**Hand-over after customer visit: solar rowing boat robot kit**

The customer moulds plastic construction toys and wants a solar kit that a child of eight or over builds into a robot that rows itself across a pool. Volume is 100,000 kits a year. The parts must also rebuild into other models and join their current range, which has 4.5 mm pin holes and links 5.5 mm thick.

They already buy the power parts, and we must use them:
- Panel: 37 x 40 mm, 1.5 V, 100 mA in full sun. The kit runs on about 0.12 W.
- Motor: 6 mm diameter, 12 mm long, 0.8 mm shaft, 14,000 rpm at 1.2 V, with leads ending in ring terminals.
- No battery.

Targets:
- At least 50 strokes a minute in full sun, and free running on a table top as well as afloat.
- Mass up to 150 g, with at least 8 mm of side above the water amidships.
- Built, it stands in a 320 x 220 mm display tray. The largest loose piece lies in a carton 300 x 190 x 70 mm inside.
- The panel is aimed by hand: 80° to either side, and 50° upward when facing ahead. The leads must not wind up.
- No glue or tools for the child, and no joint over 40 N.
- Outdoor use in fresh water, with splashes. EN 71-1 applies.

The aim is €5 a kit ex works, with motor and panel. They want few different tools, and parts that do more than one job.

Two limits: their sheet line creases only straight lines from edge to edge, and the only factory handwork they can spare is one soldering bench.

**Design reasoning**

**What 0.12 W can row**

The power is fixed, so I start there. The motor gives about 0.75 mN·m per ampere. At 85 mA, less 15 mA idling, that is 0.053 mN·m. One stroke a second from 14,000 rpm needs a reduction near 233.

A worm would do it in one stage. If it passes 40%, the cranks get 0.053 x 241 x 0.4 = 5.1 mN·m. I estimate that lifting two 10 g oars takes 6.9 mN·m with a friction of 0.3 at their pins, so the worm loses. Three toothed stages passing about 73% give 9.2 mN·m. I choose 7:45 on a crown gear, then 8:48 and 8:50, which makes 241:1 and 58 strokes a minute at 14,000 rpm.

The module is 0.4, which keeps the train inside a body 46 mm deep from front to back. The wheels are acetal, which runs dry and tolerates water. The two compound gears turn on bought 1.2 x 14 mm stainless pins, and the output wheel sits on a stainless hexagon 2 mm across flats. Ball bearings would cost money and rust, so acetal hubs run in plain bores of the body.

**An oar that dips and clears the table**

The simplest oar is a paddle fixed to the crank. But the blade tip lies 67 mm from its rod, and the crank axis is 50.6 mm above the keels, so a turning paddle would strike the table. I use a four-bar linkage instead: crank 6.6 mm, coupler 16, rocker 33.5, and 29.7 between the fixed pivots. Since 6.6 + 33.5 is less than 16 + 29.7, the crank turns fully. The oar rocks through about 55°. At its lowest the blade stays about 2.5 mm above the keels, which is still some 15 mm under water.

Both cranks stand in phase. Opposed cranks would let one oar balance the other, but the boat would swing from side to side. A hexagon peg on each crank lets the child try either.

The oar's mass centre hangs about 42 mm outside the crank. In a hole as deep as a link, 5.5 mm, the bearing forces and their friction would be high. I run the crank's boss inward to 9.1 mm, which brings the force at the inner end to 0.098 N x 42 / 9.1 = 0.45 N. The body side leaves no room for more.

**Two hulls, one moulding**

I take a V section that starts 3.6 mm wide and widens by 1.7 mm for each millimetre of height. At 18 mm of draught it has 340 mm² under water and is 34 mm wide at the surface. A single hull with the same slopes needs twice that area, so it draws 26 mm and is 48 mm wide. Its metacentre is about 17 + 48³/(12 x 680) = 31 mm above the keel. The boat's mass centre is near 48 mm, so it would roll over. Two hulls with keels 55.6 mm apart have their waterlines centred 33 mm off the middle. That alone gives 33² x 34/340 = 109 mm, and the boat stands firmly.

Each keel is 212 mm long, and the raked ends stretch the waterline to 244 mm. With the section averaging about 82% of its midship value, the pair displaces 2 x 340 x 244 x 0.82 = 136 cm³, enough for 135 g. The outer gunwales are 27.2 mm up, which leaves 9 mm dry.

Folded sheet would be the cheap hull, but straight creases from edge to edge leave the ends open. I mould both hulls and their bridge together in polypropylene, 0.9 mm thick over most of the length. It needs a large tool with slides for the holes in the two upright seat tabs, but it saves a joint between the hulls and keeps them parallel. Hooded ends carry tabs for four pinned bow ties.

**Aiming the panel without winding the leads**

The panel is the top of the robot's head. It is held under a 35 x 38 mm window by two foam pads. The neck swivels, leans and tilts, and each joint holds by friction in sprung plastic. The swivel is a split plug that snaps into the deck. A key under its disc moves in a half-round recess and stops it at 90° each way, so the leads cannot wind up. The same plug fits the 5.5 mm centre hole in either body cover, so the head can move to another model without opening the body.

For contacts, the bench solders one coil spring to each panel lug. The child drops a ring terminal beside each spring and pushes in a cap, whose stem closes the spring from 7.0 to 5.6 mm. I estimate 1.6 N of contact force. Exchanging the leads reverses the robot. The slack hangs behind the neck and passes through a 1.5 mm notch in the deck.

**Pins, and parts with two jobs**

Fixed pin ends are hexagons, 4.55 mm over the corners, in the range's round 4.5 mm holes. Only short lands grip, because a full-length fit would need far more force. Ends that turn freely are 4.3 mm, split, with a 5.1 mm barb whose sloped back lets it pull out again.

The price aim decides the parts list. One quarter-wheel segment serves as four blades and two shoulders, and four of them also lock into a wheel. The same T links are rockers and legs. Apart from the hull, structural parts are injection-moulded ABS, mostly in plain two-plate moulds, with draft and cored backs. The hip links and head base need slides. The body covers are clear ABS, pressed over tabs so that they tie the halves together. The shaft is cold formed from wire, because turning 100,000 small hexagons costs more.

**Building it**

Gear pins, the right hub, the two compound gears and the motor go into the right body half. The output shaft follows with its wheel and the left hub, then the left half and the covers. The head closes with its side caps, the neck closes round the head's lug, and the neck plugs into the deck. The contact caps follow. Seat brackets snap onto spool pins in the covers. Shoulders, hips, legs, cranks, rockers and oars go on next, and the hull is pinned on last. For service it comes apart in reverse: the hull, shoulders and cranks must be off before the covers come away and the halves part.

**Check**

- Strokes: not shown yet. 58 a minute takes the full 14,000 rpm and 50 takes 12,050, so the motor's speed under load must be measured. The torque margin is thin: 9.2 mN·m against an estimated 6.9, or 8.2 if friction reaches 0.4, both without the water's drag on the blades. To be tested in sun.
- Table running: to be tested. The blades clear the table by about 2.5 mm as drawn, but 0.2 mm of play in the 9.1 mm bearing lets the outer blade droop by about 1.5 mm.
- Mass: 135 g estimated, or 142 g with the safety line, to be weighed.
- Side above water: met by calculation, 9 mm amidships at 135 g. The margin is thin, since each further 14 g takes 1 mm.
- Tray: met, 285 mm over the bow ties and 195 mm over the blade pins.
- Carton: met for the largest piece, the hull, at 271 x 113 x 50.5 mm. Packing of the rest is to be tested.
- Aiming: angles met, 90° each way and 64° upward facing ahead. Turned sideways, the head meets the body sooner. Whether the sprung hinges still grip after creep is to be tested.
- Leads: met, by the swivel stop.
- No glue or tools: met for glue, as the pads are self-adhesive. Pressing the pinion and output wheel on by hand is still to be tried.
- Joint force: I expect 20 to 30 N at the pins. The body halves (three pegs at once), covers (four tabs) and gears on steel shafts aren't worked out. To be tested, and any grip over 40 N eased.
- Water: the body's underside is 20 mm above the surface, and an 8.8 mm slot in its floor drains splashes. Nothing is sealed, so a capsize wets the motor. To be tested.
- Sunlight: open. ABS and polypropylene embrittle outdoors, so stabilised grades must be specified.
- EN 71-1: to be tested.
- Current range: met, with 4.5 mm pin holes and links 5.5 mm thick.
- Few tools: only partly met. Shared pieces save some, but 35 different mouldings remain. Those of one material and colour must share family tools; how many tools that leaves has to be worked out before any is ordered, and uneven filling may cost some accuracy.
- €5: not costed. Shared segments and links, plain bearings and the one-piece hull serve it.

Weak spots: shade stops the robot at once. Out of reach, it could draw a child into the pool. This hazard stays open; the box is to hold 10 m of polypropylene line, 1 mm thick, which floats but isn't in the model yet. The child ties it through the 4.5 mm hole of a bow tie at the trailing end and holds the other end, which has no loop to catch a wrist or neck. The line weighs up to 7 g, nearly all of it carried by the water. Its drag, and whether it stays clear of the oars, must be tested before release. The small pinions have little tooth overlap, so wear needs a life test. A child pulling the outer blade has a 58 mm lever on a 4.3 mm shank that is split to within about 4 mm of the crank's face. Even unsplit, ABS yields there at about 40 MPa x 7.8 mm³ / 58 mm = 5 N. Before release the rod needs a stronger material, or a joint that lets go first.

design.py (build123d, millimetres) builds the pieces and their assembly, and ends with product, the parts list, where each made piece names the folder of its shop programs. Its other words: bodies: what moves as one, the first standing still; joins: how the copies of a body hold; joints: a tree, each at 0 in the pose drawn; after: joints that move first; holds_by: the pair that keeps a setting, or hand, or load; stops: copies that meet at the end of a range; loops: pins that close a linkage; couples: gears, screws, belts and cables; cables: drawn only; order: each copy with the way it comes from, and how far; show: about six seconds of the product at work; yearly: how many are made in a year; spec: the ratings, loads, sizes and flows of such a product; drives: what moves each axis. Part 1 of 2:

FILE: design.py
"""Solar convertible robot kit in its rowing form: x across, y aft, z up."""
import math

from build123d import *


# The kit's pin and hole system
DRAFT, WALL_DRAFT, SHUT_OFF = 1.0, 0.5, 3.5
# A fixed pin grips by the corners of short lands only, so that a thumb sets it with 20 to 30 N; the mould's pins are tuned to that fit
NIP, CAP_BITE, SPRING_BITE, RIB_GAP = 0.05, 0.1, 0.18, 0.05  # interference over a kit pin's corners, over the ribs or pegs of what stays shut, and in a slit part; play beside them
SNUG, DOWEL_TIGHT, PLAY, END_PLAY, GRIP = 0.03, 0.012, 0.2, 0.1, 2.9  # GRIP: a land's length, and the undrafted length of a socket in one mould half
HOLE, LINK_T, LINK_W, BOSS_D, SKIN, EDGE_R = 4.5, 5.5, 7.4, 6.7, 1.4, 0.5
MID_T = LINK_T / 2
HEX_D, ROD_D, FLATS = HOLE + NIP, 5.3, math.cos(math.radians(30))  # hexagons go by their size over corners
BARB_D, BARB_L, BARB_W, BARB_ROOM, SPLIT = 5.1, 1.2, 2.8, 5.4, (1.3, 7.5)
PIN_D, PIN_HEX_L, PIN_GAP, PIN_LANDS = 5.6, 10.0, 9.0, [(1.4, 3.8), (7.6, 9.2)]
SPOOL_D, SPOOL_L, SPOOL_FLANGE, SPOOL_WAIST, SPOOL_LAND, DIMPLE = 5.2, 6.2, 0.9, 3.8, (1.5, 4.7), (2.4, 0.15)
KNEE_HEAD_L, TAB_PIN_BODY, TAB_PIN_TAIL = 6.5, 6.5, 6.0
SLEEVE_D, SLEEVE_L, SLEEVE_FLANGE, SLEEVE_SLIT = 7.4, 10.0, (9.2, 1.6), (1.3, 7.0)
CHEST_D, CHEST_GROOVE, CHEST_PITCH = 4.9, (3.9, 1.0), 7.0

# Body: places are (y, z), with z from its underside
BODY_Z = 38.0
BODY_X, BODY_Y, BODY_H, WALL = 21.0, 20.5, 44.8, 1.5
INNER_X, RIM_X, BOSS_X, HOLE_FLOOR_X = BODY_X - WALL, 17.7, 14.7, 16.0
TOP_EDGE = [(5, BODY_H), (-0.5, 42), (-6, 47.5), (-8.5, 47.5), (-11.5, BODY_H)]
DECK_Z, DECK_T, HUMP_Z, HUMP_Y = 34.8, 1.3, 37.4, (10.6, 13.0)
PIVOT, UPPER_HOLE, MID_HOLE, LOW_HOLE = (11.5, 40.0), (14.5, 35.5), (7.5, 21.5), (15.2, 6.5)
TAB_X, TAB_Z, TAB_H = (17.7, 19.9), (6.1, 38.6), 4.2
POSTS, POST_D, PEG_D, PEG_L = [(17.5, 3.2), (17.0, 17.0), (-17.5, 31.8)], 4.5, 2.4, 2.8
BOTTOM_SLOT_X, LEAD_NOTCH, GUARD_R = 4.4, (0.75, 17.6), 11.6
COVER_T, COVER_CHAMFER, COVER_BOSS_H = 2.5, 1.0, 2.0
COVER_Y = BODY_Y + COVER_T
COVER_HOLE_X, COVER_HOLE_Z, CENTRE_HOLE = 16.0, (16.6, 22.1), 5.5
TOP_NOTCH_X, FRONT_NOTCH, REAR_NOTCH, LOW_NOTCH = 12.6, (9.7, DECK_Z), (10.5, HUMP_Z), (3.3, 3.3)
FRONT_HOLE_Z, REAR_HOLE_Z, REAR_PANEL = 21.6, 29.7, (9.4, 11.0, 19.8)

# Gear train, 241 : 1
# The teeth are long, so that each mesh keeps a contact ratio over 1.1 with its bearings' play taken up
MODULE, PRESSURE, SHIFT, BACKLASH = 0.4, 20.0, 0.4, 0.12  # the backlash comes off the wheels
MOTOR_DEPTH, PINION_DEPTH, WHEEL_DEPTH = (0.52, 0.33), (0.52, 0.4), (0.32, 0.66)  # above and below the pitch circle
MOTOR_TEETH, CROWN_TEETH, PINION_TEETH, MIDDLE_TEETH, OUTPUT_TEETH = 7, 45, 8, 48, 50
OUTPUT, MIDDLE_BEARING, CROWN_REACH, MOTOR_SLOPE = (0.0, 12.6), 192.0, 12.2, 13.0
GEAR_X, GEAR_BOSS_D, GEAR_HUB_D = (-4.1, 5.4), 4.0, 2.8  # the gears stand as they run: the crown's tooth force holds it on the right boss
GEAR_PIN_D, GEAR_PIN_L, GEAR_PIN_X, GEAR_BORE = 1.2, 14.0, -6.4, 1.26
GATE_ROOM = (2.4, 0.4)  # a recess in each left boss clears its gear's gate mark
CROWN_X, CROWN_R, CROWN_PINION_X = (-3.3, -2.1, -1.15), (8.7, 9.5), 1.6
MIDDLE_X, OUTPUT_X, OUTPUT_HUB_D = (-0.55, 1.0), (3.2, 5.0), 4.4
SHAFT_AF, SHAFT_L, SHAFT_CHAMFER, SHAFT_TIGHT = 2.0, 26.0, 0.3, 0.02
HUB_X, HUB_D, HUB_NECK_D, HUB_FLANGE, HUB_BORE, SOCKET_D, SOCKET_L = (7.0, 26.5), 6.4, 4.6, (8.5, 14.1, 15.3), 6.5, 4.6, 3.0
MOTOR_D, MOTOR_L, MOTOR_SHAFT_D, MOTOR_FRONT, MOTOR_TIP, MOTOR_PINION = 6.0, 12.0, 0.8, 12.3, 8.4, (7.6, 11.0)  # places along its axis, from the crown's
CRADLE_RIBS, CRADLE_MOUTH = (17.8, 21.6), 4.6

# Oar linkage
CRANK_X, CRANK_T, CRANK_R, CRANK_TEETH, TOOTH_R, TOOTH_T = 24.8, 7.2, 11.0, 12, 14.7, 2.7
THROW, SPARE_THROWS, CRANK_ANGLE = 6.6, (5.6, 6.1), -68.0
ROCKER_L, T_TOP, T_BRANCH, T_SLOT, T_BRANCH_SLOT, T_PAD = 33.5, 10.0, 26.5, (7.0, 22.0), (9.0, 21.8), (2.2, 8.8, 3.5)
COUPLER_L, COUPLER_NOSE, COUPLER_R = 16.0, 5.8, (3.5, 4.2)
ARC_R, ARC_BAND_R, ARC_INNER_R, ARC_HOLE_R = 51.0, 43.3, 39.5, 47.0
ARC_SPAN, ARC_LAP, ARC_HOLES, ARC_TOOTH_PITCH, LAP_PEG_D = 90.0, 10.0, (-36.0, -17.0, 0.0, 17.0, 36.0), 10.0, 3.4
BLADE_X, BLADE_ANGLE, SHOULDER_ANGLE = 73.0, -48.0, 102.0
ROD_RING_L, ROD_SHOULDER = 1.6, (6.4, 1.0)
OAR_BEARING_L, OAR_SPLIT = 9.1, (1.1, 6.4)

# Seat, hips and legs
BRACKET_X, BRACKET_Z, FORK_X, FORK_THROAT, FORK_RELIEF = 19.7, (-2.8, 12.0, 20.0), 12.3, 4.2, (3.0, 12.6)
BRACKET_ROWS, BRACKET_INNER_HOLE, RECESS_FLOOR = (0.5, 6.0), 10.5, 3.4
BRACKET_Y = COVER_Y + COVER_BOSS_H
HIP_X, KNEE, LEG_ANGLE, KNEE_IN_SLOT, HIP_TAB_T = 23.3, (-52.0, -3.0), 42.0, 20.0, 3.0
HIP_HOLES = [(25.8, 8.3), (21.7, 3.4), (16.0, 2.5), (-6.4, -11.2), (-7.0, -17.8), (-11.7, -6.7)]  # from the knee
THIGH = [(-0.6, 3.8), (18.3, 6.7), (20.2, 12.7), (25, 12.7), (30.5, 8.8), (24.3, 0), (0.6, -3.8)]
FOOT = [(-2.5, 2.5), (-6.3, -4.5), (-13, -1), (-15.7, -5.6), (-8.6, -24.3), (-3.4, -23.8), (-1.4, -19), (-3.2, -9.5), (1.5, -3)]
KNEE_R, KNEE_BOSS_H, SOLE_PEGS, STRUT = 4.3, 1.5, (2.0, 15.5), [(2.5, -2.5), (-2.4, -18.5)]
HIP_CORES = [(18.5, 5.3), (19.2, 0.7)]

HULL_WALL, KEEL_X, KEEL_FLAT, GUNWALE_Z, BRIDGE_Z = 0.9, 27.8, 1.8, 27.2, BODY_Z + BRACKET_Z[0]
SHEER_X, LOFT_TOP = (8.8, 21.0), 38.0
# Sections from amidships to either end: y at the keel, rake, outer chine (out, up), outer top, inner chine (in, up), inner top, wall
HULL_ROWS = [(0, 0, 28.4, 23.4, 29.4, 19.4, 31.5, 19.9, 0.9), (21, 0.03, 28.2, 23.2, 29.2, 19.5, 31.5, 20, 0.9),
             (42, 0.14, 26.8, 22.4, 27.8, 19.8, 31.2, 20.3, 0.9), (64, 0.32, 23.4, 21, 24, 19, 29.4, 19.4, 0.9),
             (85, 0.56, 16.4, 19.3, 15.8, 13.6, 24.6, 13.4, 0.95), (96, 0.72, 10, 18.4, 9.8, 8.6, 21, 8.8, 1.0),
             (106, 0.88, 2, 17.5, 2.2, 2, 17.5, 2.2, 1.05)]
BRIDGE_Y, SEAT_TAB_X, SEAT_TAB_TOP, FIN_Y, FIN_TOP = 42.0, 8.0, 50.5, 104.0, 32.3
BOW_TAB, BOW_TAB_D, BOW_TAB_ANGLE, NOSE_Y = (132.2, 19.3), 13.0, 32.0, 125.0
HOOD, HOOD_Z, HOOD_BACK = [(12.5, 100), (5.6, 134), (-5.6, 134), (-9, 100)], 18.4, (101.0, 0.8)  # plan from the keel; lower edge; y and rake of its room's end
TIE_W, TIE_FLANGE, TIE_LUG, TIE_HOLE_Z, BUSH_L, BUSH_RIB = 7.0, (4.0, 3.2), (3.3, 12.0), 8.2, 7.0, (1.2, 4.2)

# Neck and head; the head's places are from its tilt hinge
NECK_Y, NECK_DISC = 2.5, (15.5, 2.2)
PLUG_L, PLUG_SLIT, PLUG_BAND, PLUG_KEY, SOCKET_W = 6.9, 2.2, (4.2, 5.5), (2.4, 4.9, 0.8), 8.8  # depths below the deck; the key's width, reach and height
LEAN_AT, TILT_AT, TRUNNION_D = (-1.5, 5.5), (6.0, 13.0), 3.0
NECK_X, BASE_LUG_X, HEAD_LUG_X, BARREL, EAR = 4.5, 1.5, 2.2, (2.75, 7.75), (2.6, 5.4)
NECK_SIDE = [(-2.7, 0), (-3, 6.3), (1.3, 10.3), (8.3, 10.8), (8, 6), (6.6, 1.8), (2, -1)]
NECK_PEGS, EYE_SLIT = [(0.4, 5.9), (5.3, 6.6)], 1.0
HEAD_YAW, HEAD_PITCH = 24.0, 7.0
HEAD_TOP, HEAD_X, HEAD_WALL, HEAD_FRONT, HEAD_REAR, SKIRT_Z = 18.3, 21.4, 1.3, -41.0, 5.4, 4.8
BROW_X, BROW_RIBS, BROW_NOTCH, TAPER_Y = 20.2, (3.3, 13.4), (1.1, 16.4), -29.0
EYE_RIBS, EYE_RIB = 24, (0.7, 0.3, 2.6)  # width, height, and distance behind the rim
EYE_X, EYE_Z, EYE_D, EYE_BORE, EYE_Y, EYE_DEPTH, FACE_Y, SHELF = 8.85, 8.8, 12.0, 9.7, -33.4, 2.0, -27.5, (-38.3, 13.9, 15.1)
CHEEK, CHEEK_R, CHEEK_BOSS_R, BOSS_END_X = (-11.5, 6.4), 5.9, 5.2, 23.1
TERMINAL, TERMINAL_R, STUB_R, INNER_BARREL_X, OUTER_BARREL_X = (9.0, 13.9), 4.5, 3.2, (5.7, 11.7), 17.2
SEAM = [(-5.6, CHEEK[1]), (-1, 7.2), (4.5, TERMINAL[1])]
WINDOW, PANEL, PANEL_Z, CELL_W, PAD_X, PAD = (17.5, -35.0, 3.0), (18.5, -36.0, 3.9), (15.2, 17.0), 10.6, 15.5, (5.0, 28.0, 1.0)
SIDE_CAP_D, CAP_L, CAP_PIN_D, CAP_STEM_D = 13.5, 3.0, 2.6, 4.2
# Spring and ring terminal drop in loose between the barrels
SPRING_D, SPRING_WIRE, SPRING_FREE, SPRING_L, SPRING_SEAT_X, LUG_T, RING_T = 5.3, 0.5, 7.0, 5.6, 9.2, 0.3, 0.4
RING_X = SPRING_SEAT_X + LUG_T + SPRING_L
LEAD_D, RING_TAIL, RING_ANGLE = 0.8, 7.5, -100.0
LEAD_COIL_AT, LEAD_COIL_R, LEAD_TURNS = (7.5, 15.7), 3.3, 3


def polar(r, angle, at=(0, 0)):
    return (at[0] + r * math.cos(math.radians(angle)), at[1] + r * math.sin(math.radians(angle)))


def bearing(a, b):
    return math.degrees(math.atan2(b[1] - a[1], b[0] - a[0]))


def apex(a, ra, b, rb, way):
    """The point that lies ra from a and rb from b, left (1) or right (-1) of the line from a to b."""
    d = math.dist(a, b)
    return polar(ra, bearing(a, b) + way * math.degrees(math.acos((ra**2 + d**2 - rb**2) / (2 * ra * d))), a)


MIDDLE = polar(MODULE * (PINION_TEETH + OUTPUT_TEETH) / 2, MIDDLE_BEARING, OUTPUT)
CROWN = apex(MIDDLE, MODULE * (PINION_TEETH + MIDDLE_TEETH) / 2, OUTPUT, CROWN_REACH, 1)
CRANK_PIN = polar(THROW, CRANK_ANGLE, OUTPUT)
WRIST = apex(CRANK_PIN, COUPLER_L, PIVOT, ROCKER_L, -1)
COUPLER_ANGLE = bearing(CRANK_PIN, WRIST)
ROD_X = CRANK_X + CRANK_T + END_PLAY
ROCKER_X = BODY_X + LINK_T + PIN_GAP
COUPLER_X = ROCKER_X + LINK_T + PIN_GAP
OUTER_BLADE_X = BLADE_X + LINK_T + PIN_GAP
BLADE_CENTRE = polar(-ARC_HOLE_R, BLADE_ANGLE + ARC_HOLES[4], CRANK_PIN)
SHOULDER_CENTRE = polar(-ARC_HOLE_R, SHOULDER_ANGLE + ARC_HOLES[1], PIVOT)
CHEST = polar(ARC_HOLE_R, SHOULDER_ANGLE + ARC_HOLES[4], SHOULDER_CENTRE)
ROD_ANGLE = COUPLER_ANGLE + 90  # the slit lies level, so that the oar's weight bears on the prongs' round backs
ARC_HEX_ANGLE = ROD_ANGLE - BLADE_ANGLE
SEAT_TAB_Y = BRACKET_Y + LINK_T
RATIO = CROWN_TEETH / MOTOR_TEETH * MIDDLE_TEETH / PINION_TEETH * OUTPUT_TEETH / PINION_TEETH
ACROSS = Plane.YZ
ALONG = Plane((0, 0, 0), x_dir=(1, 0, 0), z_dir=(0, -1, 0))


# Sketches

def outline(points, radius=0):
    turn = sum(a[0] * b[1] - b[0] * a[1] for a, b in zip(points, [*points[1:], points[0]]))
    with BuildSketch() as s:
        Polygon(*(points if turn > 0 else points[::-1]), align=None)
        if radius:
            fillet(s.vertices(), radius)
    return s.sketch


def rect(x0, y0, x1, y1, radius=0):
    return outline([(x0, y0), (x1, y0), (x1, y1), (x0, y1)], radius)


def both_sides(points):
    """A symmetric outline's corners from those of its right half."""
    return [*points, *((-x, y) for x, y in points[::-1])]


def discs(d, *centres):
    with BuildSketch() as s:
        with Locations(*(centres or [(0, 0)])):
            Circle(d / 2)
    return s.sketch


def slot(a, b, width):
    with BuildSketch() as s:
        with Locations(((a[0] + b[0]) / 2, (a[1] + b[1]) / 2)):
            SlotCenterToCenter(math.dist(a, b), width, rotation=bearing(a, b))
    return s.sketch


def hexagon(d, at=(0, 0), angle=0):
    with BuildSketch() as s:
        with Locations(at):
            RegularPolygon(d / 2, 6, rotation=angle)
    return s.sketch


def hex_socket(d, at=(0, 0), angle=0):
    """Keys a hexagon by its flats, and grips its corners."""
    return hexagon(d + RIB_GAP, at, angle) & discs(d - NIP, at)


def rib(reach):
    """A V rib whose crest points to the origin from reach along +x."""
    return outline([(reach, 0), (reach + 0.4, -0.5), (reach + 0.4, 0.5)])


def ribbed(d, ribs, angle, fit=(DOWEL_TIGHT, CAP_BITE)):
    """A light fit on a round pin, with V ribs that still grip when it comes out wide."""
    with BuildSketch() as s:
        Circle((d - fit[0]) / 2)
        with PolarLocations(0, ribs, angle):
            add(rib((d - fit[1]) / 2), mode=Mode.SUBTRACT)
    return s.sketch


def spring_eye(at, opens):
    """A hinge's eye, slit so that it springs on its trunnion with three ribs."""
    return Pos(*at) * (ribbed(TRUNNION_D, 3, 180 + opens, (SNUG, SPRING_BITE)) + slot((0, 0), polar(2 * TRUNNION_D, opens), EYE_SLIT))


def sector(r0, r1, a0, a1, at=(0, 0)):
    with BuildSketch() as s:
        with BuildLine():
            for r in (r0, r1):
                ThreePointArc(*(polar(r, a, at) for a in (a0, (a0 + a1) / 2, a1)))
            for a in (a0, a1):
                Line(polar(r0, a, at), polar(r1, a, at))
        make_face()
    return s.sketch


def half_disc(r, at, way):
    """The upper (1) or lower (-1) half."""
    return discs(2 * r, at) & rect(at[0] - 2 * r, at[1], at[0] + 2 * r, at[1] + way * 2 * r)


def involute(base, r):
    a = math.acos(base / max(r, base))
    return math.tan(a) - a


def half_tooth(teeth, shift, r):
    """Half the angle that an involute tooth takes up at radius r."""
    pitch = MODULE * teeth / 2
    base = pitch * math.cos(math.radians(PRESSURE))
    return (math.pi / 2 + 2 * shift * math.tan(math.radians(PRESSURE))) / teeth + involute(base, pitch) - involute(base, r)


def spur(teeth, shift, depth, backlash):
    """Involute teeth, the first on +x."""
    pitch = MODULE * teeth / 2
    base, root, tip = pitch * math.cos(math.radians(PRESSURE)), pitch - depth[1], pitch + depth[0]
    half = lambda r: math.degrees(half_tooth(teeth, shift, r) - backlash / (2 * pitch))
    low = max(base, root)
    with BuildSketch() as s:
        with BuildLine():
            for k in range(teeth):
                a = 360 * k / teeth
                for way in (-1, 1):
                    ThreePointArc(*(polar(r, a + way * half(r)) for r in (low, (low + tip) / 2, tip)))
                    if root < low:
                        Line(polar(root, a + way * half(low)), polar(low, a + way * half(low)))
                Line(polar(tip, a - half(tip)), polar(tip, a + half(tip)))
                Line(polar(root, a + half(low)), polar(root, a + 360 / teeth - half(low)))
        make_face()
    return s.sketch


def pinion(teeth=PINION_TEETH, depth=PINION_DEPTH):
    return spur(teeth, SHIFT, depth, 0)


def wheel(teeth):
    return spur(teeth, -SHIFT, WHEEL_DEPTH, BACKLASH)


# Features

def prism(sketch, z0, z1, lean=0, edge=0, on=Plane.XY):
    """A sketch extruded from z0 to z1; its sides lean in toward z1, where its edge is rounded."""
    way = Vector(0, 0, math.copysign(1, z1 - z0))
    solids = []
    for face in sketch.faces():
        with BuildPart() as p:
            extrude(Pos(0, 0, z0) * face, abs(z1 - z0), dir=way)
            if lean:
                draft([f for f in p.faces() if abs(f.normal_at().Z) < 0.5], Plane((0, 0, z0), z_dir=way), lean)
            if edge:
                fillet(p.edges().filter_by_position(Axis.Z, z1 - 0.001, z1 + 0.001), edge)
        solids += p.solids()
    return on.location * Part(solids)


def pad(*how, **more):
    add(prism(*how, **more))


def pocket(*how, **more):
    add(prism(*how, **more), mode=Mode.SUBTRACT)


def turned(profile):
    """A solid of revolution about z, from (radius, z) corners."""
    with BuildPart() as p:
        revolve(Plane.XZ * outline(profile), Axis.Z)
    return p.part


def lead_in(d, z, way, *centres, size=0.3):
    """Chamfers the mouths of holes that start at z and run the given way."""
    with Locations(*[(*c, z) for c in centres or [(0, 0)]]):
        add(turned([(0, 0), (d / 2 + size, 0), (d / 2 - size, 2 * way * size), (0, 2 * way * size)]), mode=Mode.SUBTRACT)


def hex_end(z0, z1, d=HEX_D, lands=((0, GRIP),)):
    """A hexagon, chamfered at z1. Its corners grip a round hole on the ramped lands, measured from z0, and slide freely elsewhere."""
    way, length, free = math.copysign(1, z1 - z0), abs(z1 - z0), d / 2 - NIP
    add(prism(hexagon(2 * free), z0, z1) & turned([(0, z0), (d, z0), (free + 0.1, z1 - way * 0.6), (free - 0.4, z1), (0, z1)]))
    for start, end in lands:
        crest = z0 + way * min(end, length - 0.8)
        pad(hexagon(d), z0 + way * start, crest)
        pad(hexagon(d), crest, crest + way * 0.2, 20)


def split_end(z0, way, shank=HOLE - PLAY, length=LINK_T, split=SPLIT):
    """The split, barbed end that snaps through a link whose face lies END_PLAY beyond z0; the barb's 45 degree back lets it be pulled out."""
    barb, tip = z0 + way * (length - BARB_L + 2 * END_PLAY), z0 + way * (length + 2 * END_PLAY)
    crest = barb + way * (BARB_D - HOLE) / 2
    pad(discs(shank), z0, barb)
    add(turned([(0, barb), (HOLE / 2, barb), (BARB_D / 2, crest), (BARB_D / 2, crest + way * 0.1), (HOLE / 2 - 0.3, tip), (0, tip)]) & prism(rect(-HOLE, -BARB_W / 2, HOLE, BARB_W / 2), barb, tip))
    pocket(slot((0, tip - way * (split[1] - split[0] / 2)), (0, tip + way), split[0]), -HOLE, HOLE, on=ALONG)


# Body

def motor_plane():
    """In a body half: z runs along the motor's axis from the crown gear's centre, y across the body."""
    return Plane((*CROWN, 0), x_dir=(*polar(1, MOTOR_SLOPE + 90), 0), z_dir=(*polar(1, MOTOR_SLOPE), 0))


def mirrored(*places):
    return [(s * y, z) for y, z in places for s in (1, -1)]


def side_plate():
    with BuildSketch() as s:
        with BuildLine():
            ThreePointArc(*TOP_EDGE[:3])
            Polyline(*TOP_EDGE[2:], (-BODY_Y, BODY_H), (-BODY_Y, 0), (BODY_Y, 0), (BODY_Y, BODY_H), TOP_EDGE[0])
        make_face()
    return s.sketch


def body_half(s):
    """Side plate and gearbox half in one, lying on its seam: s is 1 for the left half, -1 for the right."""
    inner, boss = s * INNER_X, GEAR_X[1] + PLAY if s > 0 else GEAR_X[0]
    sloped = lambda sketch: Pos(*CROWN) * Rot(0, 0, MOTOR_SLOPE) * sketch
    seat, socket, (key_w, key_r, key_h) = MOTOR_D / 2 + DECK_T, SOCKET_W / 2, PLUG_KEY
    ledge = (DECK_Z - PLUG_BAND[1] + END_PLAY, DECK_Z - PLUG_BAND[0] + END_PLAY)
    with BuildPart() as half:
        pad(side_plate(), inner, s * BODY_X)
        chamfer(half.edges().filter_by(Axis.X).group_by(Axis.Y)[0].sort_by(Axis.Z)[-1 if s > 0 else 0], WALL - 0.2)
        pad((side_plate() - Pos(0, -1.2) * side_plate()) & rect(-BODY_Y, HUMP_Z, BODY_Y, 2 * BODY_H), inner, s * RIM_X)
        for y in (1, -1):
            pad(rect(y * (BODY_Y - 1.2), 0, y * BODY_Y, BODY_H), inner, s * (INNER_X - 1))
            for z in TAB_Z:
                pad(rect(z - TAB_H / 2, s * TAB_X[0], z + TAB_H / 2, s * TAB_X[1]), y * (BODY_Y - 1.2), y * (COVER_Y - 0.1), edge=0.4, on=ACROSS)
        # Floor, deck and the guard round the output gear
        pad(rect(-BODY_Y, 0, BODY_Y, WALL), inner, s * BOTTOM_SLOT_X, WALL_DRAFT)
        deck = [(-BODY_Y, DECK_Z), (HUMP_Y[0], DECK_Z), (HUMP_Y[1], HUMP_Z), (BODY_Y, HUMP_Z)]
        pad(outline([(y, z + 0.1) for y, z in deck] + [(y + 0.6 * (abs(y) < BODY_Y), z - DECK_T - 0.1) for y, z in deck[::-1]]), inner, 0, WALL_DRAFT)
        pad(sector(GUARD_R, GUARD_R + WALL, -66, 44, OUTPUT), inner, 0, WALL_DRAFT)
        # Motor cradle: a wall, two seats and a stop at each end; on the left a spine backs the can above the output wheel
        front = CRADLE_RIBS[0] - WALL / 2 if s > 0 else MOTOR_FRONT - 1.3
        pad(sloped(rect(front, -seat - 0.2, MOTOR_FRONT + MOTOR_L + 1.5, -MOTOR_D / 2)), inner, 0, WALL_DRAFT)
        pad(sloped(rect(MOTOR_FRONT + 0.5, -WALL / 2, CRADLE_RIBS[0], WALL / 2) if s > 0 else rect(front, -seat, MOTOR_FRONT + 0.1, MOTOR_D / 2)), inner, 0, WALL_DRAFT)
        pad(sloped(rect(MOTOR_FRONT + MOTOR_L - 0.1, -seat, MOTOR_FRONT + MOTOR_L + 1.5, -1.4)), inner, 0, WALL_DRAFT)
        for r in CRADLE_RIBS:
            pad(sloped(rect(r - WALL / 2, -seat, r + WALL / 2, seat + 0.4)), inner, 0, WALL_DRAFT)
        pocket(discs(MOTOR_D - SNUG), MOTOR_FRONT, MOTOR_FRONT + MOTOR_L + PLAY, on=motor_plane())
        pocket(discs(CRADLE_MOUTH), MOTOR_PINION[0], MOTOR_FRONT, on=motor_plane())
        # Bosses and posts
        pad(discs(HUB_BORE + 2.5, OUTPUT), inner, s * (HUB_FLANGE[2] + PLAY), DRAFT)
        pad(discs(BOSS_D, *mirrored(MID_HOLE, LOW_HOLE)), inner, s * BOSS_X, DRAFT)
        pad(slot(MIDDLE, mirrored(LOW_HOLE)[1], 2 * WALL), inner, s * BOSS_X, DRAFT)
        for upper, lower in zip(mirrored(PIVOT), mirrored(UPPER_HOLE)):
            pad(slot(upper, lower, BOSS_D), inner, s * BOSS_X, DRAFT)
        pad(discs(GEAR_BOSS_D, MIDDLE, CROWN), inner, boss, WALL_DRAFT)
        pad(discs(POST_D, *POSTS), inner, 0, WALL_DRAFT)
        # Neck socket: the deck is doubled, and a ledge below it takes the plug's barb
        pad(rect(NECK_Y - key_r - 1.6, DECK_Z - DECK_T - 1.1, NECK_Y + socket, DECK_Z - 0.5), inner, 0, WALL_DRAFT)
        pad(rect(NECK_Y + socket - DECK_T, ledge[0], NECK_Y + socket, DECK_Z - 0.5), inner, 0, WALL_DRAFT)
        pad(rect(NECK_Y - socket, ledge[0] - 0.1, NECK_Y + socket, ledge[1] + 0.1), inner, 0, WALL_DRAFT)
        if s > 0:
            with Locations(*POSTS):
                hex_end(0, -PEG_L, PEG_D)
            pocket(discs(GEAR_PIN_D + RIB_GAP, MIDDLE, CROWN), 0, GEAR_PIN_X + GEAR_PIN_L + 0.3)
            pocket(discs(GATE_ROOM[0], MIDDLE, CROWN), boss, boss + GATE_ROOM[1])
        else:
            pocket(discs(PEG_D - NIP, *POSTS), 0, -PEG_L - 0.2)
            lead_in(PEG_D - NIP, 0, -1, *POSTS, size=0.2)
            pocket(discs(GEAR_PIN_D - DOWEL_TIGHT, MIDDLE, CROWN), 0, GEAR_PIN_X)
        lead_in(GEAR_PIN_D, boss + GATE_ROOM[1] * (s > 0), s, MIDDLE, CROWN, size=0.2)
        # Pin holes, output bore, neck bearing and the leads' way
        holes = mirrored(PIVOT, UPPER_HOLE, MID_HOLE, LOW_HOLE)
        pocket(discs(HOLE, *holes), s * BODY_X, s * HOLE_FLOOR_X)
        pocket(discs(HOLE + 0.3, *holes), s * BODY_X, s * (HOLE_FLOOR_X + 2.9), 4)
        pocket(discs(2.2, *mirrored(PIVOT)), s * BODY_X, s * BOSS_X)
        pocket(discs(HUB_BORE, OUTPUT), s * BODY_X, s * BOSS_X)
        pocket(discs(CENTRE_HOLE, (NECK_Y, 0)), -ledge[0] + 0.2, -DECK_Z - 0.2, on=ALONG)
        # The plug's key swings in a half-round recess, whose ends stop the swivel
        pocket(discs(2 * key_r + 0.6, (NECK_Y, 0)) & rect(NECK_Y - 2 * key_r, -2 * key_r, NECK_Y + key_w / 2, 2 * key_r), key_h + PLAY - DECK_Z, -DECK_Z - 0.2, on=ALONG)
        pocket(rect(LEAD_NOTCH[1], HUMP_Z - 2, BODY_Y + 1, HUMP_Z + 1), 0, s * LEAD_NOTCH[0])
    return half.part


def make_left_body_half():
    return body_half(1)


def make_right_body_half():
    return body_half(-1)


def cover_outline(notch, inset=0):
    return outline(both_sides([(LOW_NOTCH[0] + inset, LOW_NOTCH[1] + inset), (BOTTOM_SLOT_X + inset, inset), (BODY_X - inset, inset), (BODY_X - inset, BODY_H - inset),
                               (TOP_NOTCH_X + inset, BODY_H - inset), (notch[0] + inset, notch[1] - inset)]))


def tab_window(s):
    """Its outer side holds the body halves together, and a rib at each end grips the tab."""
    x, y = (TAB_X[1] - TAB_X[0]) / 2, TAB_H / 2 + RIB_GAP
    return rect(-s * (x + RIB_GAP), -y, s * x, y) - [Rot(0, 0, a) * rib((TAB_H - CAP_BITE) / 2) for a in (90, -90)]


def cover(notch, hole_z, panel=None):
    """Lies on its inner rim; the windows grip the body halves' tabs."""
    top, pairs = COVER_T + COVER_BOSS_H, [(s * COVER_HOLE_X, z) for s in (1, -1) for z in COVER_HOLE_Z]
    with BuildPart() as plate:
        pad(cover_outline(notch), 0, COVER_T)
        chamfer([e for e in plate.edges().filter_by(Axis.Y).group_by(Axis.Z)[-1] if abs(e.center().X) > BODY_X - 0.1], COVER_CHAMFER)
        pocket(cover_outline(notch, 1.6), 0, COVER_T - WALL + 0.1)
        for s in (1, -1):
            pad(slot(*[(s * COVER_HOLE_X, z) for z in COVER_HOLE_Z], BOSS_D + 0.3), 0, top, DRAFT, 0.3)
            for z in TAB_Z:
                pad(rect(s * (TAB_X[0] - 1.2), z - TAB_H / 2 - 1.2, s * (BODY_X - 1), z + TAB_H / 2 + 1.2), 0, COVER_T - 1)
                pocket(Pos(s * sum(TAB_X) / 2, z) * tab_window(s), 0, COVER_T)
                pocket(rect(s * (TAB_X[0] - 0.35), z - TAB_H / 2 - 0.35, s * (TAB_X[1] + 0.25), z + TAB_H / 2 + 0.35), 0, 0.5, 45)
        pad(discs(CENTRE_HOLE + 2.5, (0, hole_z)), COVER_T - 1, top, DRAFT, 0.3)
        pocket(discs(CENTRE_HOLE, (0, hole_z)), 0, top)
        pocket(discs(HOLE, *pairs), 0, top)
        lead_in(HOLE, top, -1, *pairs)
        lead_in(CENTRE_HOLE, top, -1, (0, hole_z), size=0.2)
        if panel:
            pad(rect(-panel[0], panel[1], panel[0], panel[2], 0.6), COVER_T, COVER_T + 1)
            pocket(rect(1.4 - panel[0], panel[1] + 1.4, panel[0] - 1.4, panel[2] - 1.4, 0.4), 0, COVER_T - 0.4)
    return plate.part


def make_front_cover():
    return cover(FRONT_NOTCH, FRONT_HOLE_Z)


def make_rear_cover():
    return cover(REAR_NOTCH, REAR_HOLE_Z, REAR_PANEL)


# Drive

def make_motor():
    """0612 coreless motor; z runs from its front face to its leads."""
    with BuildPart() as can:
        pad(discs(MOTOR_D), 0, MOTOR_L, edge=0.3)
        pad(discs(2.4), 0, -0.6)
        pocket(discs(MOTOR_SHAFT_D + 0.04), -0.6, MOTOR_L - 2)
    return can.part


def make_motor_shaft():
    with BuildPart() as shaft:
        pad(discs(MOTOR_SHAFT_D), MOTOR_L - 2, MOTOR_TIP - MOTOR_FRONT, edge=0.1)
    return shaft.part


def make_motor_pinion():
    """Pressed on until the shaft meets the floor of its bore."""
    length, bore = MOTOR_PINION[1] - MOTOR_PINION[0], MOTOR_SHAFT_D - SNUG
    with BuildPart() as gear:
        pad(pinion(MOTOR_TEETH, MOTOR_DEPTH), 0, length)
        pocket(discs(bore), MOTOR_TIP - MOTOR_PINION[0], length)
        lead_in(bore, length, -1, size=0.2)
    return gear.part


def crown_tooth():
    """A face tooth on +x: at each radius, the rack that rolls with the motor's pinion there."""
    base, ends = MODULE * MOTOR_TEETH / 2 * math.cos(math.radians(PRESSURE)), []
    for r in CROWN_R:
        rolling = r * MOTOR_TEETH / CROWN_TEETH
        half = math.pi * r / CROWN_TEETH - rolling * half_tooth(MOTOR_TEETH, SHIFT, rolling) - BACKLASH / 2
        slope = math.tan(math.acos(base / rolling))
        ends.append(ACROSS.offset(r) * outline(both_sides([(half - (z + rolling) * slope, z) for z in CROWN_X[1:]])))
    with BuildPart() as tooth:
        loft(ends, ruled=True)
    return tooth.part


def make_crown_gear():
    with BuildPart() as gear:
        pad(discs(2 * CROWN_R[1] + 0.1), CROWN_X[0], CROWN_X[1])
        with PolarLocations(0, CROWN_TEETH):
            add(crown_tooth())
        pad(pinion(), CROWN_X[1], CROWN_PINION_X)
        pad(discs(GEAR_HUB_D), CROWN_X[0], GEAR_X[0])
        # Beside the output wheel the pinion's teeth run on as stubs
        pad(pinion() & discs(GEAR_HUB_D), CROWN_PINION_X, GEAR_X[1])
        pocket(discs(GEAR_BORE), *GEAR_X)
        lead_in(GEAR_BORE, GEAR_X[0], 1, size=0.15)
    return gear.part


def make_middle_gear():
    with BuildPart() as gear:
        pad(wheel(MIDDLE_TEETH), *MIDDLE_X)
        pad(pinion(), MIDDLE_X[1], GEAR_X[1])
        pad(discs(GEAR_HUB_D), MIDDLE_X[0], GEAR_X[0], WALL_DRAFT)
        pocket(discs(GEAR_BORE), *GEAR_X)
        lead_in(GEAR_BORE, GEAR_X[0], 1, size=0.15)
    return gear.part


def shaft_bore():
    return hexagon((SHAFT_AF - SHAFT_TIGHT) / FLATS)


def make_output_gear():
    """Pressed on until its boss meets the left output hub."""
    with BuildPart() as gear:
        pad(wheel(OUTPUT_TEETH), *OUTPUT_X)
        pad(discs(OUTPUT_HUB_D), OUTPUT_X[1], HUB_X[0])
        pocket(shaft_bore(), 0, HUB_X[0])
        lead_in(SHAFT_AF + 0.2, HUB_X[0], -1)
    return gear.part


def shaft_profile():
    """The outline that points both ends of the hexagon."""
    tip, end = SHAFT_AF / 2 - SHAFT_CHAMFER, SHAFT_L / 2
    return [(0, -end), (tip, -end), (tip + 2 * SHAFT_CHAMFER, 2 * SHAFT_CHAMFER - end), (tip + 2 * SHAFT_CHAMFER, end - 2 * SHAFT_CHAMFER), (tip, end), (0, end)]


def make_output_shaft():
    with BuildPart() as shaft:
        pad(hexagon(SHAFT_AF / FLATS), -SHAFT_L / 2, SHAFT_L / 2)
        add(turned(shaft_profile()), mode=Mode.INTERSECT)
    return shaft.part


def make_gear_pin():
    """ISO 2338 dowel pin, stainless."""
    with BuildPart() as pin:
        pad(discs(GEAR_PIN_D), 0, GEAR_PIN_L)
        chamfer(pin.edges().filter_by(GeomType.CIRCLE), GEAR_PIN_D / 10)
    return pin.part


def make_output_hub():
    flange_d, flange_in, flange_out = HUB_FLANGE
    with BuildPart() as hub:
        pad(discs(flange_d), flange_in, flange_out)
        pad(discs(HUB_NECK_D), flange_in, HUB_X[0], WALL_DRAFT)
        pad(discs(HUB_D), flange_out, HUB_X[1], WALL_DRAFT, 0.3)
        pocket(shaft_bore(), HUB_X[0], SHAFT_L / 2)
        pocket(hexagon((SHAFT_AF + 0.15) / FLATS), HUB_X[0], SHAFT_L / 2 - GRIP, DRAFT)
        lead_in(SHAFT_AF + 0.15, HUB_X[0], 1)
        pocket(hex_socket(SOCKET_D), HUB_X[1], HUB_X[1] - SOCKET_L)
        pocket(discs(SOCKET_D - 1.1), HUB_X[1], flange_out, DRAFT)
    return hub.part


def crank_holes():
    return [polar(r, 90 + 120 * k) for k, r in enumerate((THROW, *SPARE_THROWS))]


def make_crank_disc():
    """A toothed cup. The oar rod's hole lies on +y; its boss runs on toward the body, as a long bearing for the overhung oar."""
    roof, boss, shoulder, middle = CRANK_T - WALL, CRANK_T - LINK_T + BARB_L, HUB_X[1] - CRANK_X, CRANK_T - OAR_BEARING_L / 2
    with BuildPart() as disc:
        pad(discs(2 * CRANK_R + 0.2), 0, CRANK_T, DRAFT, 0.8)
        with PolarLocations(0, CRANK_TEETH):
            pad(outline(both_sides([(2, CRANK_R - 0.5), (1.3, TOOTH_R)]), 0.4), 0, TOOTH_T, DRAFT)
        pad(discs(2 * CRANK_R + 1.2), 0, TOOTH_T, DRAFT)
        pocket(discs(2 * (CRANK_R - 1.3)), 0, roof, DRAFT)
        for hole, end in zip(crank_holes(), (CRANK_T - OAR_BEARING_L, boss, boss)):
            pad(slot(hole, polar(CRANK_R - BOSS_D / 2 - 0.3, bearing((0, 0), hole)), BOSS_D), roof, end, DRAFT)
        pad(discs(HUB_D + 0.1), roof, shoulder, DRAFT)
        pad(rect(-2.2, 0, 2.2, THROW), roof, shoulder, DRAFT)
        hex_end(shoulder, shoulder - SOCKET_L, SOCKET_D)
        pad(discs(SOCKET_D - 1.15), shoulder, shoulder - 2 * SOCKET_L, DRAFT, 0.4)
        pocket(discs(HOLE, *crank_holes()), CRANK_T - OAR_BEARING_L, CRANK_T)
        for way in (1, -1):
            pocket(discs(HOLE + 0.04, crank_holes()[0]), middle + way * OAR_BEARING_L / 2, middle + way * (GRIP - 0.1), WALL_DRAFT)
        pocket(discs(HOLE - 0.4), CRANK_T, shoulder + SKIN, DRAFT)
        lead_in(HOLE, CRANK_T, -1, *crank_holes(), size=0.15)
    return disc.part


# Links: the T links and couplers lie on their cored faces

def t_link(hand):
    """Rocker and leg. The pivot is the origin, the long arm points to -y and the branch to -x (left hand)."""
    w, end, tip, top = LINK_W / 2, -ROCKER_L - LINK_W / 2, (0, -ROCKER_L), (0, T_TOP)
    slots = [((0, -T_SLOT[0]), (0, -T_SLOT[1])), ((-hand * T_BRANCH_SLOT[0], 0), (-hand * T_BRANCH_SLOT[1], 0))]
    corners = [(w, end), (w, T_TOP + w), (-w, T_TOP + w), (-w, w), (-T_BRANCH, w), (-T_BRANCH, -w), (-w, -w), (-w, end)]
    with BuildPart() as link:
        pad(outline([(hand * x, y) for x, y in corners], 1.2), 0, LINK_T, DRAFT, EDGE_R)
        pad(outline([(hand * x, y) for x, y in [(1 - w, end + 0.3), (-w - T_PAD[0], end + 1.2), (-w - T_PAD[0], end + T_PAD[1] - 1), (1 - w, end + T_PAD[1] + 1)]], 0.7), 0, T_PAD[2], DRAFT, EDGE_R)
        for a, b in slots:
            pocket(slot(a, b, HEX_D * FLATS - NIP), 0, LINK_T)
            pocket(slot(a, b, HOLE + 0.5), LINK_T, LINK_T - 0.9)
        pocket(rect(1.2 - w, -ROCKER_L, w - 1.2, -T_SLOT[1]) - discs(BOSS_D + 0.6, tip) - discs(BOSS_D - 0.4, slots[0][1]), 0, LINK_T - SKIN, DRAFT)
        pocket(rect(1.2 - w, 0, w - 1.2, T_TOP) - discs(BOSS_D, (0, 0), top), 0, LINK_T - SKIN - 0.5, DRAFT)
        pocket(rect(-hand * (w - 0.1), end + 2.4, -hand * (w + T_PAD[0] - 1.1), end + T_PAD[1] - 2), 0, T_PAD[2] - SKIN)
        pocket(discs(HOLE, (0, 0), top, tip), 0, LINK_T)
        pocket(discs(BARB_ROOM, (0, 0), top), LINK_T, LINK_T - BARB_L)
        pocket(discs(BARB_ROOM, tip), 0, BARB_L)
        lead_in(HOLE, LINK_T, -1, tip)
    return link.part


def make_left_t_link():
    return t_link(1)


def make_right_t_link():
    return t_link(-1)


def coupler_outline():
    small, large = COUPLER_R
    nose, tail = (math.degrees(math.asin((large - small) / d)) for d in (COUPLER_NOSE, COUPLER_L))
    right = [polar(small, -nose, (0, -COUPLER_NOSE)), polar(large, -nose), polar(large, tail), polar(small, tail, (0, COUPLER_L))]
    with BuildSketch() as s:
        with BuildLine():
            a, b, c, d, e, f, g, h = both_sides(right)
            for p, q in ((a, b), (c, d), (e, f), (g, h)):
                Line(p, q)
            for arc in ((b, (large, 0), c), (d, (0, COUPLER_L + small), e), (f, (-large, 0), g), (h, (0, -COUPLER_NOSE - small), a)):
                ThreePointArc(*arc)
        make_face()
    return s.sketch


def make_coupler_link():
    ends = [(0, -COUPLER_NOSE - 0.2), (0, COUPLER_L)]
    with BuildPart() as link:
        pad(coupler_outline(), 0, LINK_T, DRAFT, EDGE_R)
        pocket(outline(both_sides([(2.8, 4), (2.4, COUPLER_L - 3.5)]), 0.6), 0, LINK_T - SKIN, DRAFT)
        pocket(hex_socket(ROD_D), 0, LINK_T)
        lead_in(ROD_D - 0.3, 0, 1)
        pocket(discs(HOLE, *ends), 0, LINK_T)
        lead_in(HOLE, LINK_T, -1, *ends, size=0.2)
    return link.part


def arc_holes():
    return [polar(ARC_HOLE_R, 90 + a) for a in ARC_HOLES]


def make_arc_segment():
    """A quarter of a wheel with inner teeth. Its two layers overlap at the ends, so that four make a ring."""
    start, holes, clear = 90 - (ARC_SPAN + ARC_LAP) / 2, arc_holes(), 4.5
    end = start + ARC_SPAN + ARC_LAP
    with BuildPart() as arc:
        pad(sector(ARC_INNER_R, ARC_R, start, end - ARC_LAP), MID_T, LINK_T, DRAFT, 0.3)
        pad(sector(ARC_BAND_R, ARC_R, start + ARC_LAP, end), MID_T, 0, DRAFT)
        with PolarLocations(0, round(ARC_SPAN / ARC_TOOTH_PITCH), start + ARC_LAP + ARC_TOOTH_PITCH / 2 - 90, ARC_SPAN):
            pad(outline(both_sides([(1.3, ARC_INNER_R + 0.1), (2.1, ARC_BAND_R + 0.6)]), 0.4), MID_T, 0, DRAFT)
        pad(discs(LAP_PEG_D, polar(ARC_HOLE_R, start + ARC_LAP / 2)), MID_T, 0.3, edge=0.4)
        pocket(discs(LAP_PEG_D - DOWEL_TIGHT, polar(ARC_HOLE_R, end - ARC_LAP / 2)), 0, MID_T)
        pocket(discs(1.6, polar(ARC_BAND_R - 0.3, end - ARC_LAP / 2)), MID_T, 1.2)
        for a, b in zip(ARC_HOLES, ARC_HOLES[1:]):
            pocket(sector(ARC_BAND_R + 1.1, ARC_R - 1.1, 90 + a + clear, 90 + b - clear), LINK_T, SKIN, DRAFT)
        pocket(sector(ARC_BAND_R + 1.1, ARC_R - 1.1, start + 1.4, start + ARC_LAP - 0.5), LINK_T, MID_T + 1.2)
        pocket(discs(HOLE, *holes[1:4]), 0, LINK_T)
        pocket(discs(BARB_D + 0.1, *holes[1:4]), 0, BARB_L)
        for hole, way in ((holes[0], -1), (holes[4], 1)):
            pocket(hex_socket(HEX_D, hole, 90 + way * ARC_HEX_ANGLE), 0, LINK_T)
            pocket(discs(HOLE + 0.2, hole), LINK_T, LINK_T - BARB_L)
            lead_in(HOLE - 0.2, 0, 1, hole)
    return arc.part


def bracket_holes():
    low, high = BRACKET_ROWS
    return [(0, low), (0, high), *mirrored((COVER_HOLE_X, low), (COVER_HOLE_X, high), (BRACKET_INNER_HOLE, low))]


def make_seat_bracket():
    bottom, bridge, top = BRACKET_Z
    low, high = BRACKET_ROWS
    with BuildPart() as bracket:
        for face in (0, LINK_T):
            pad(outline(both_sides([(BRACKET_X, bottom), (BRACKET_X, top), (FORK_X, top), (FORK_X, bridge)]), 0.8), MID_T, face, DRAFT, 0.3)
        for s in (1, -1):
            fork = (s * COVER_HOLE_X, COVER_HOLE_Z[0])
            corner = [(7, bottom - 1), (BRACKET_X + 1, bottom - 1), (BRACKET_X + 1, high + 3.5), (FORK_X, high + 3.5), (FORK_X, low + 3.2), (7, low + 3.2)]
            pocket(outline([(s * x, y) for x, y in corner], 0.4), LINK_T, RECESS_FLOOR)
            pocket(outline([(s * x, y) for x, y in [(3.5, bottom + 1.2), (5.8, bottom + 1.2), (5.8, low + 4.4), (FORK_X - 1.2, low + 4.4), (FORK_X - 1.2, bridge - 1.2), (3.5, bridge - 1.2)]], 0.5), 0, LINK_T - SKIN, DRAFT)
            pocket(discs(HOLE, fork) + slot(fork, (fork[0], FORK_RELIEF[1]), FORK_RELIEF[0]), 0, LINK_T)
            pocket(outline([(fork[0] + x, y) for x, y in both_sides([(FORK_THROAT / 2, fork[1]), (FORK_THROAT / 2, top - 1.6), (HOLE / 2 + 0.1, top)])]), 0, LINK_T)
            for face, floor in ((0, SPOOL_FLANGE + 0.05), (LINK_T, SPOOL_FLANGE + SPOOL_WAIST - 0.05)):
                pocket(slot(fork, (fork[0], top), SPOOL_D + 0.1), face, floor)
        pocket(rect(-2.3, high + 3.4, 2.3, bridge - 1.2, 0.4), 0, LINK_T - SKIN, DRAFT)
        pocket(discs(HOLE, *bracket_holes()), 0, LINK_T)
    return bracket.part


def hip_tab():
    """Its faces in x, and its hole's y and z, in a left hip link."""
    back = -BRACKET_Y - RECESS_FLOOR - KNEE[0]
    return (back - HIP_TAB_T, back), (BRACKET_ROWS[1] - KNEE[1], COVER_HOLE_X - HIP_X)


def left_hip():
    """The knee is the origin; the flat face lies on z = 0 and the tab reaches inward from it."""
    (front, back), (height, depth) = hip_tab()
    sole = bearing(FOOT[3], FOOT[4])
    along = bearing((0, 0), HIP_HOLES[2])
    with BuildPart() as hip:
        for face in (0, LINK_T):
            pad(outline(THIGH, 1), MID_T, face, DRAFT, 0.4)
            pad(outline(FOOT, 1), MID_T, face, DRAFT, 0.4)
            pad(discs(2 * KNEE_R), MID_T, face, DRAFT, 0.4)
        pad(discs(2 * KNEE_R - 0.9), 0, -KNEE_BOSS_H, DRAFT, 0.4)
        pad(slot(*STRUT, 1.8), MID_T - 1, MID_T + 1)
        for along_sole in SOLE_PEGS:
            pad(hexagon(HEX_D), -0.5, 4, on=Plane((*polar(along_sole + 1, sole, FOOT[3]), MID_T), x_dir=(*polar(1, sole), 0), z_dir=(*polar(1, sole - 90), 0)))
        pad(rect(front, height - 3.2, back, height + 3.3, 0.4), 1, depth - 3.5, WALL_DRAFT)
        pocket(discs(HOLE, (height, depth)), front - 1, back + 1, on=ACROSS)
        pocket(Rot(0, 0, along) * rect(4.4, -2.4, 12.8, 2.4, 0.5), LINK_T, SKIN, DRAFT)
        pocket(discs(HOLE, (0, 0), *HIP_HOLES), 0, LINK_T)
        pocket(discs(HOLE), -KNEE_BOSS_H, 0)
        pocket(discs(BARB_ROOM), -KNEE_BOSS_H, BARB_L - KNEE_BOSS_H)
        pocket(discs(1, *HIP_CORES), LINK_T, MID_T + 0.5)
        lead_in(HOLE, LINK_T, -1, (0, 0), *HIP_HOLES, size=0.2)
    return hip.part


def make_left_hip_link():
    return left_hip()


def make_right_hip_link():
    with BuildPart() as hip:
        add(mirror(left_hip(), Plane.YZ, mode=Mode.PRIVATE))
    return hip.part


# Pins and rods: along z, with their parting line in the plane y = 0

def make_link_pin():
    with BuildPart() as pin:
        hex_end(0, -PIN_HEX_L, lands=PIN_LANDS)
        pad(discs(PIN_D), 0, PIN_GAP - END_PLAY)
        split_end(PIN_GAP - END_PLAY, 1)
    return pin.part


def make_spool_pin():
    with BuildPart() as pin:
        hex_end(0, -LINK_T, lands=[SPOOL_LAND])
        pad(discs(SPOOL_D), 0, SPOOL_FLANGE)
        pad(discs(HOLE), 0, SPOOL_L)
        pad(discs(SPOOL_D), SPOOL_FLANGE + SPOOL_WAIST, SPOOL_L, edge=0.4)
        pocket(discs(DIMPLE[0]), SPOOL_L, SPOOL_L - DIMPLE[1])
    return pin.part


def make_knee_pin():
    with BuildPart() as pin:
        pad(hexagon(HEX_D), END_PLAY, LINK_T)
        pad(discs(PIN_D), LINK_T, LINK_T + 1.2)
        pad(discs(HOLE + 0.3), LINK_T, LINK_T + KNEE_HEAD_L)
        pad(discs(PIN_D + 0.2), LINK_T + KNEE_HEAD_L - 2.8, LINK_T + KNEE_HEAD_L, edge=0.5)
        split_end(END_PLAY, -1, HOLE + NIP, LINK_T + KNEE_BOSS_H)
    return pin.part


def make_tab_pin():
    with BuildPart() as pin:
        hex_end(0, -LINK_T - HULL_WALL)
        pad(discs(PIN_D), 0, 1.2)
        pad(discs(PIN_D - 0.5), 0, TAB_PIN_BODY)
        pad(discs(PIN_D), TAB_PIN_BODY - 1.2, TAB_PIN_BODY)
        split_end(TAB_PIN_BODY, 1, length=LINK_T + TAB_PIN_TAIL)
    return pin.part

def make_oar_rod():
    """Sleeve, coupler and sleeve stack against its shoulder, each on a land of its own."""
    shoulder, blade = COUPLER_X - SLEEVE_L - ROD_X, BLADE_X - ROD_X
    stack, lands = 2 * SLEEVE_L + LINK_T, [(z - GRIP / 2, z + GRIP / 2) for z in (SLEEVE_L - GRIP, SLEEVE_L + MID_T, SLEEVE_L + LINK_T + GRIP)]
    with BuildPart() as rod:
        pad(discs(PIN_D), 0, ROD_RING_L)
        pad(discs(ROD_D - 0.3), 0, shoulder)
        pad(discs(ROD_SHOULDER[0]), shoulder - ROD_SHOULDER[1], shoulder)
        hex_end(shoulder, shoulder + stack, ROD_D, lands)
        pad(discs(HOLE), shoulder + stack - 1, blade - 1)
        add(prism(hexagon(ROD_D), blade - ROD_RING_L, blade) & prism(discs(ROD_D - 2 * NIP), blade - ROD_RING_L, blade, edge=0.2))
        hex_end(blade, blade + LINK_T - 0.5)
        split_end(0, -1, length=OAR_BEARING_L + BARB_L, split=OAR_SPLIT)
    return rod.part


def make_chest_rod():
    groove_d, groove_w = CHEST_GROOVE
    with BuildPart() as rod:
        pad(discs(CHEST_D), -BODY_X, BODY_X)
        with Locations(*[(0, 0, CHEST_PITCH * (k - 2.5)) for k in range(6)]):
            add(turned([(groove_d / 2, -groove_w / 4), (CHEST_D / 2, -groove_w / 2), (CHEST_D, 0), (CHEST_D / 2, groove_w / 2), (groove_d / 2, groove_w / 4)]), mode=Mode.SUBTRACT)
        for s in (1, -1):
            hex_end(s * BODY_X, s * (BODY_X + LINK_T))
    return rod.part


def make_sleeve():
    (flange_d, flange_t), (slit_w, slit_l) = SLEEVE_FLANGE, SLEEVE_SLIT
    with BuildPart() as sleeve:
        pad(discs(flange_d), SLEEVE_L - flange_t, SLEEVE_L, edge=0.4)
        pad(discs(SLEEVE_D + 0.2), SLEEVE_L - flange_t, 0, WALL_DRAFT)
        pocket(hex_socket(ROD_D, angle=90), 0, SLEEVE_L)
        lead_in(ROD_D - 0.3, 0, 1)
        pocket(discs(ROD_D + 0.15), SLEEVE_L, 2 * GRIP, DRAFT)
        pocket(rect(-slit_w / 2, -flange_d, slit_w / 2, flange_d), 0, slit_l, WALL_DRAFT)
    return sleeve.part


def make_bow_bush():
    with BuildPart() as bush:
        pad(discs(SLEEVE_D + 0.2), 0, BUSH_L, WALL_DRAFT, 0.4)
        with PolarLocations(0, 6, 30):
            pad(rect(SLEEVE_D / 2 - 0.5, -BUSH_RIB[0] / 2, BUSH_RIB[1], BUSH_RIB[0] / 2, 0.3), 0, BUSH_L - 0.4, WALL_DRAFT)
        pocket(discs(ROD_D - NIP), 0, BUSH_L)
        pocket(discs(ROD_D + 0.1), BUSH_L, 2 * GRIP, DRAFT)
        lead_in(ROD_D - NIP, 0, 1, size=0.2)
    return bush.part


def make_bow_tie():
    (below, flange_t), (lug_t, lug_l) = TIE_FLANGE, TIE_LUG
    with BuildPart() as tie:
        pad(rect(-TIE_W / 2, 0, TIE_W / 2, lug_l, 0.8), 0, -lug_t, DRAFT, 0.3, on=ALONG)
        pad(rect(-TIE_W / 2, 0, TIE_W / 2, flange_t, 0.8), 0, below, DRAFT, 0.3, on=ALONG)
        pocket(discs(HOLE, (0, TIE_HOLE_Z)), 0, -lug_t, on=ALONG)
        hex_end(0.1, -BUSH_L - HULL_WALL, ROD_D, [(0, HULL_WALL + GRIP)])
    return tie.part


# Hull

def hull_section(row, end, inside):
    """A raked section of the left hull; end is 1 aft and -1 forward."""
    y, rake, out_x, out_z, out_top, in_x, in_z, in_top, wall = row
    points = [(KEEL_FLAT, 0), (out_x, out_z), (out_top, LOFT_TOP), (-in_top, LOFT_TOP), (-in_x, in_z), (-KEEL_FLAT, 0)]
    if inside:
        sides = []
        for k, (a, b) in enumerate(zip(points, points[1:] + points[:1])):
            way = bearing(a, b)
            sides.append((polar(-1 if k == 2 else wall, way + 90, a), polar(1, way)))
        points = []
        for (p, u), (q, v) in zip(sides[-1:] + sides, sides):
            t = ((q[0] - p[0]) * v[1] - (q[1] - p[1]) * v[0]) / (u[0] * v[1] - u[1] * v[0])
            points.append((p[0] + t * u[0], p[1] + t * u[1]))
        y -= HULL_WALL * math.hypot(1, rake) * (row == HULL_ROWS[-1])
    return Face(Wire.make_polygon([(KEEL_X + x, end * (y + rake * z), z) for x, z in points]))


def hull_form(inside=False):
    with BuildPart() as form:
        loft([hull_section(row, -1, inside) for row in HULL_ROWS[:0:-1]] + [hull_section(row, 1, inside) for row in HULL_ROWS])
    return form.part


def above_sheer(reach=200):
    """All above the gunwales, which stand higher between the hulls."""
    return prism(outline(both_sides([(SHEER_X[0], BRIDGE_Z), (SHEER_X[1], GUNWALE_Z), (reach, GUNWALE_Z), (reach, reach)])), -reach, reach, on=ALONG)


def bow_plane(side, end):
    """The outer face of a bow tab, about its hole; y points up the tab."""
    (y, z), (out, up) = BOW_TAB, polar(1, BOW_TAB_ANGLE)
    return Plane((side * KEEL_X, end * y, z), x_dir=(-end, 0, 0), z_dir=(0, end * out, up))


def before_tab(end, depth=0):
    """All that lies in front of the left hull's bow tab, from a depth behind its face."""
    return prism(rect(-BODY_X, -BODY_X, BODY_X, BODY_X), -depth, BODY_X, on=bow_plane(1, end))


def hood(end):
    """The gunwale strips run on past the stem to the bow tab, round a room for the bush that is open below."""
    plan = lambda inset: outline([(KEEL_X + x - math.copysign(inset, x), end * y) for x, y in HOOD])
    (y, rake), top = HOOD_BACK, GUNWALE_Z - HULL_WALL
    ahead = outline([(end * y, 0), (end * (y + rake * top), top), (end * 2 * y, top), (end * 2 * y, 0)])
    room = prism(plan(HULL_WALL + 0.1), HOOD_Z - 1, GUNWALE_Z, WALL_DRAFT) & prism(ahead, 0, 2 * KEEL_X, on=ACROSS)
    return prism(plan(-0.1), FIN_TOP, HOOD_Z, WALL_DRAFT) - (room - before_tab(end, HULL_WALL))


def make_twin_hull():
    stem, rake = HULL_ROWS[-1][:2]
    with BuildPart() as hull:
        add(hull_form())
        for end in (1, -1):
            add(hood(end))
            add(before_tab(end), mode=Mode.SUBTRACT)
        add(hull_form(inside=True) & prism(rect(0, -NOSE_Y, 3 * KEEL_X, NOSE_Y), 2 * LOFT_TOP, -1, DRAFT), mode=Mode.SUBTRACT)
        add(above_sheer(), mode=Mode.SUBTRACT)
        for end in (1, -1):
            fin = [(FIN_Y - 1, 0.5), (stem - 0.2, 0.5), (NOSE_Y, (NOSE_Y + 0.6 - stem) / rake), (NOSE_Y, GUNWALE_Z - 1), (FIN_Y + 5, FIN_TOP), (FIN_Y + 0.5, FIN_TOP - 1.5)]
            taper = outline([(KEEL_X + x, z) for x, z in both_sides([(0.7, 0), (0.4, FIN_TOP + 1)])])
            add(prism(outline([(end * y, z) for y, z in fin]), KEEL_X - 1, KEEL_X + 1, on=ACROSS) & prism(taper, -2 * NOSE_Y, 2 * NOSE_Y, on=ALONG))
            pad(discs(BOW_TAB_D), 0, -HULL_WALL, on=bow_plane(1, end))
            pocket(discs(ROD_D - NIP), 0, -HULL_WALL, on=bow_plane(1, end))
        mirror(about=Plane.YZ)
        pad(rect(-SEAT_TAB_X - 0.4, -BRIDGE_Y, SEAT_TAB_X + 0.4, BRIDGE_Y), BRIDGE_Z, BRIDGE_Z - HULL_WALL)
        for end in (1, -1):
            face = outline(both_sides([(SEAT_TAB_X + 0.2, BRIDGE_Z - 5), (SEAT_TAB_X, SEAT_TAB_TOP)]), 3) & rect(-BODY_X, BRIDGE_Z - 0.5, BODY_X, 2 * SEAT_TAB_TOP)
            taper = outline([(end * (SEAT_TAB_Y + y), z) for y, z in [(-0.05, BRIDGE_Z - 1), (HULL_WALL + 0.1, BRIDGE_Z - 1), (HULL_WALL - 0.05, SEAT_TAB_TOP), (0.1, SEAT_TAB_TOP)]])
            add(prism(face - discs(HOLE, (0, BODY_Z + BRACKET_ROWS[1])), -BRIDGE_Y, BRIDGE_Y, on=ALONG) & prism(taper, -BODY_X, BODY_X, on=ACROSS))
    return hull.part
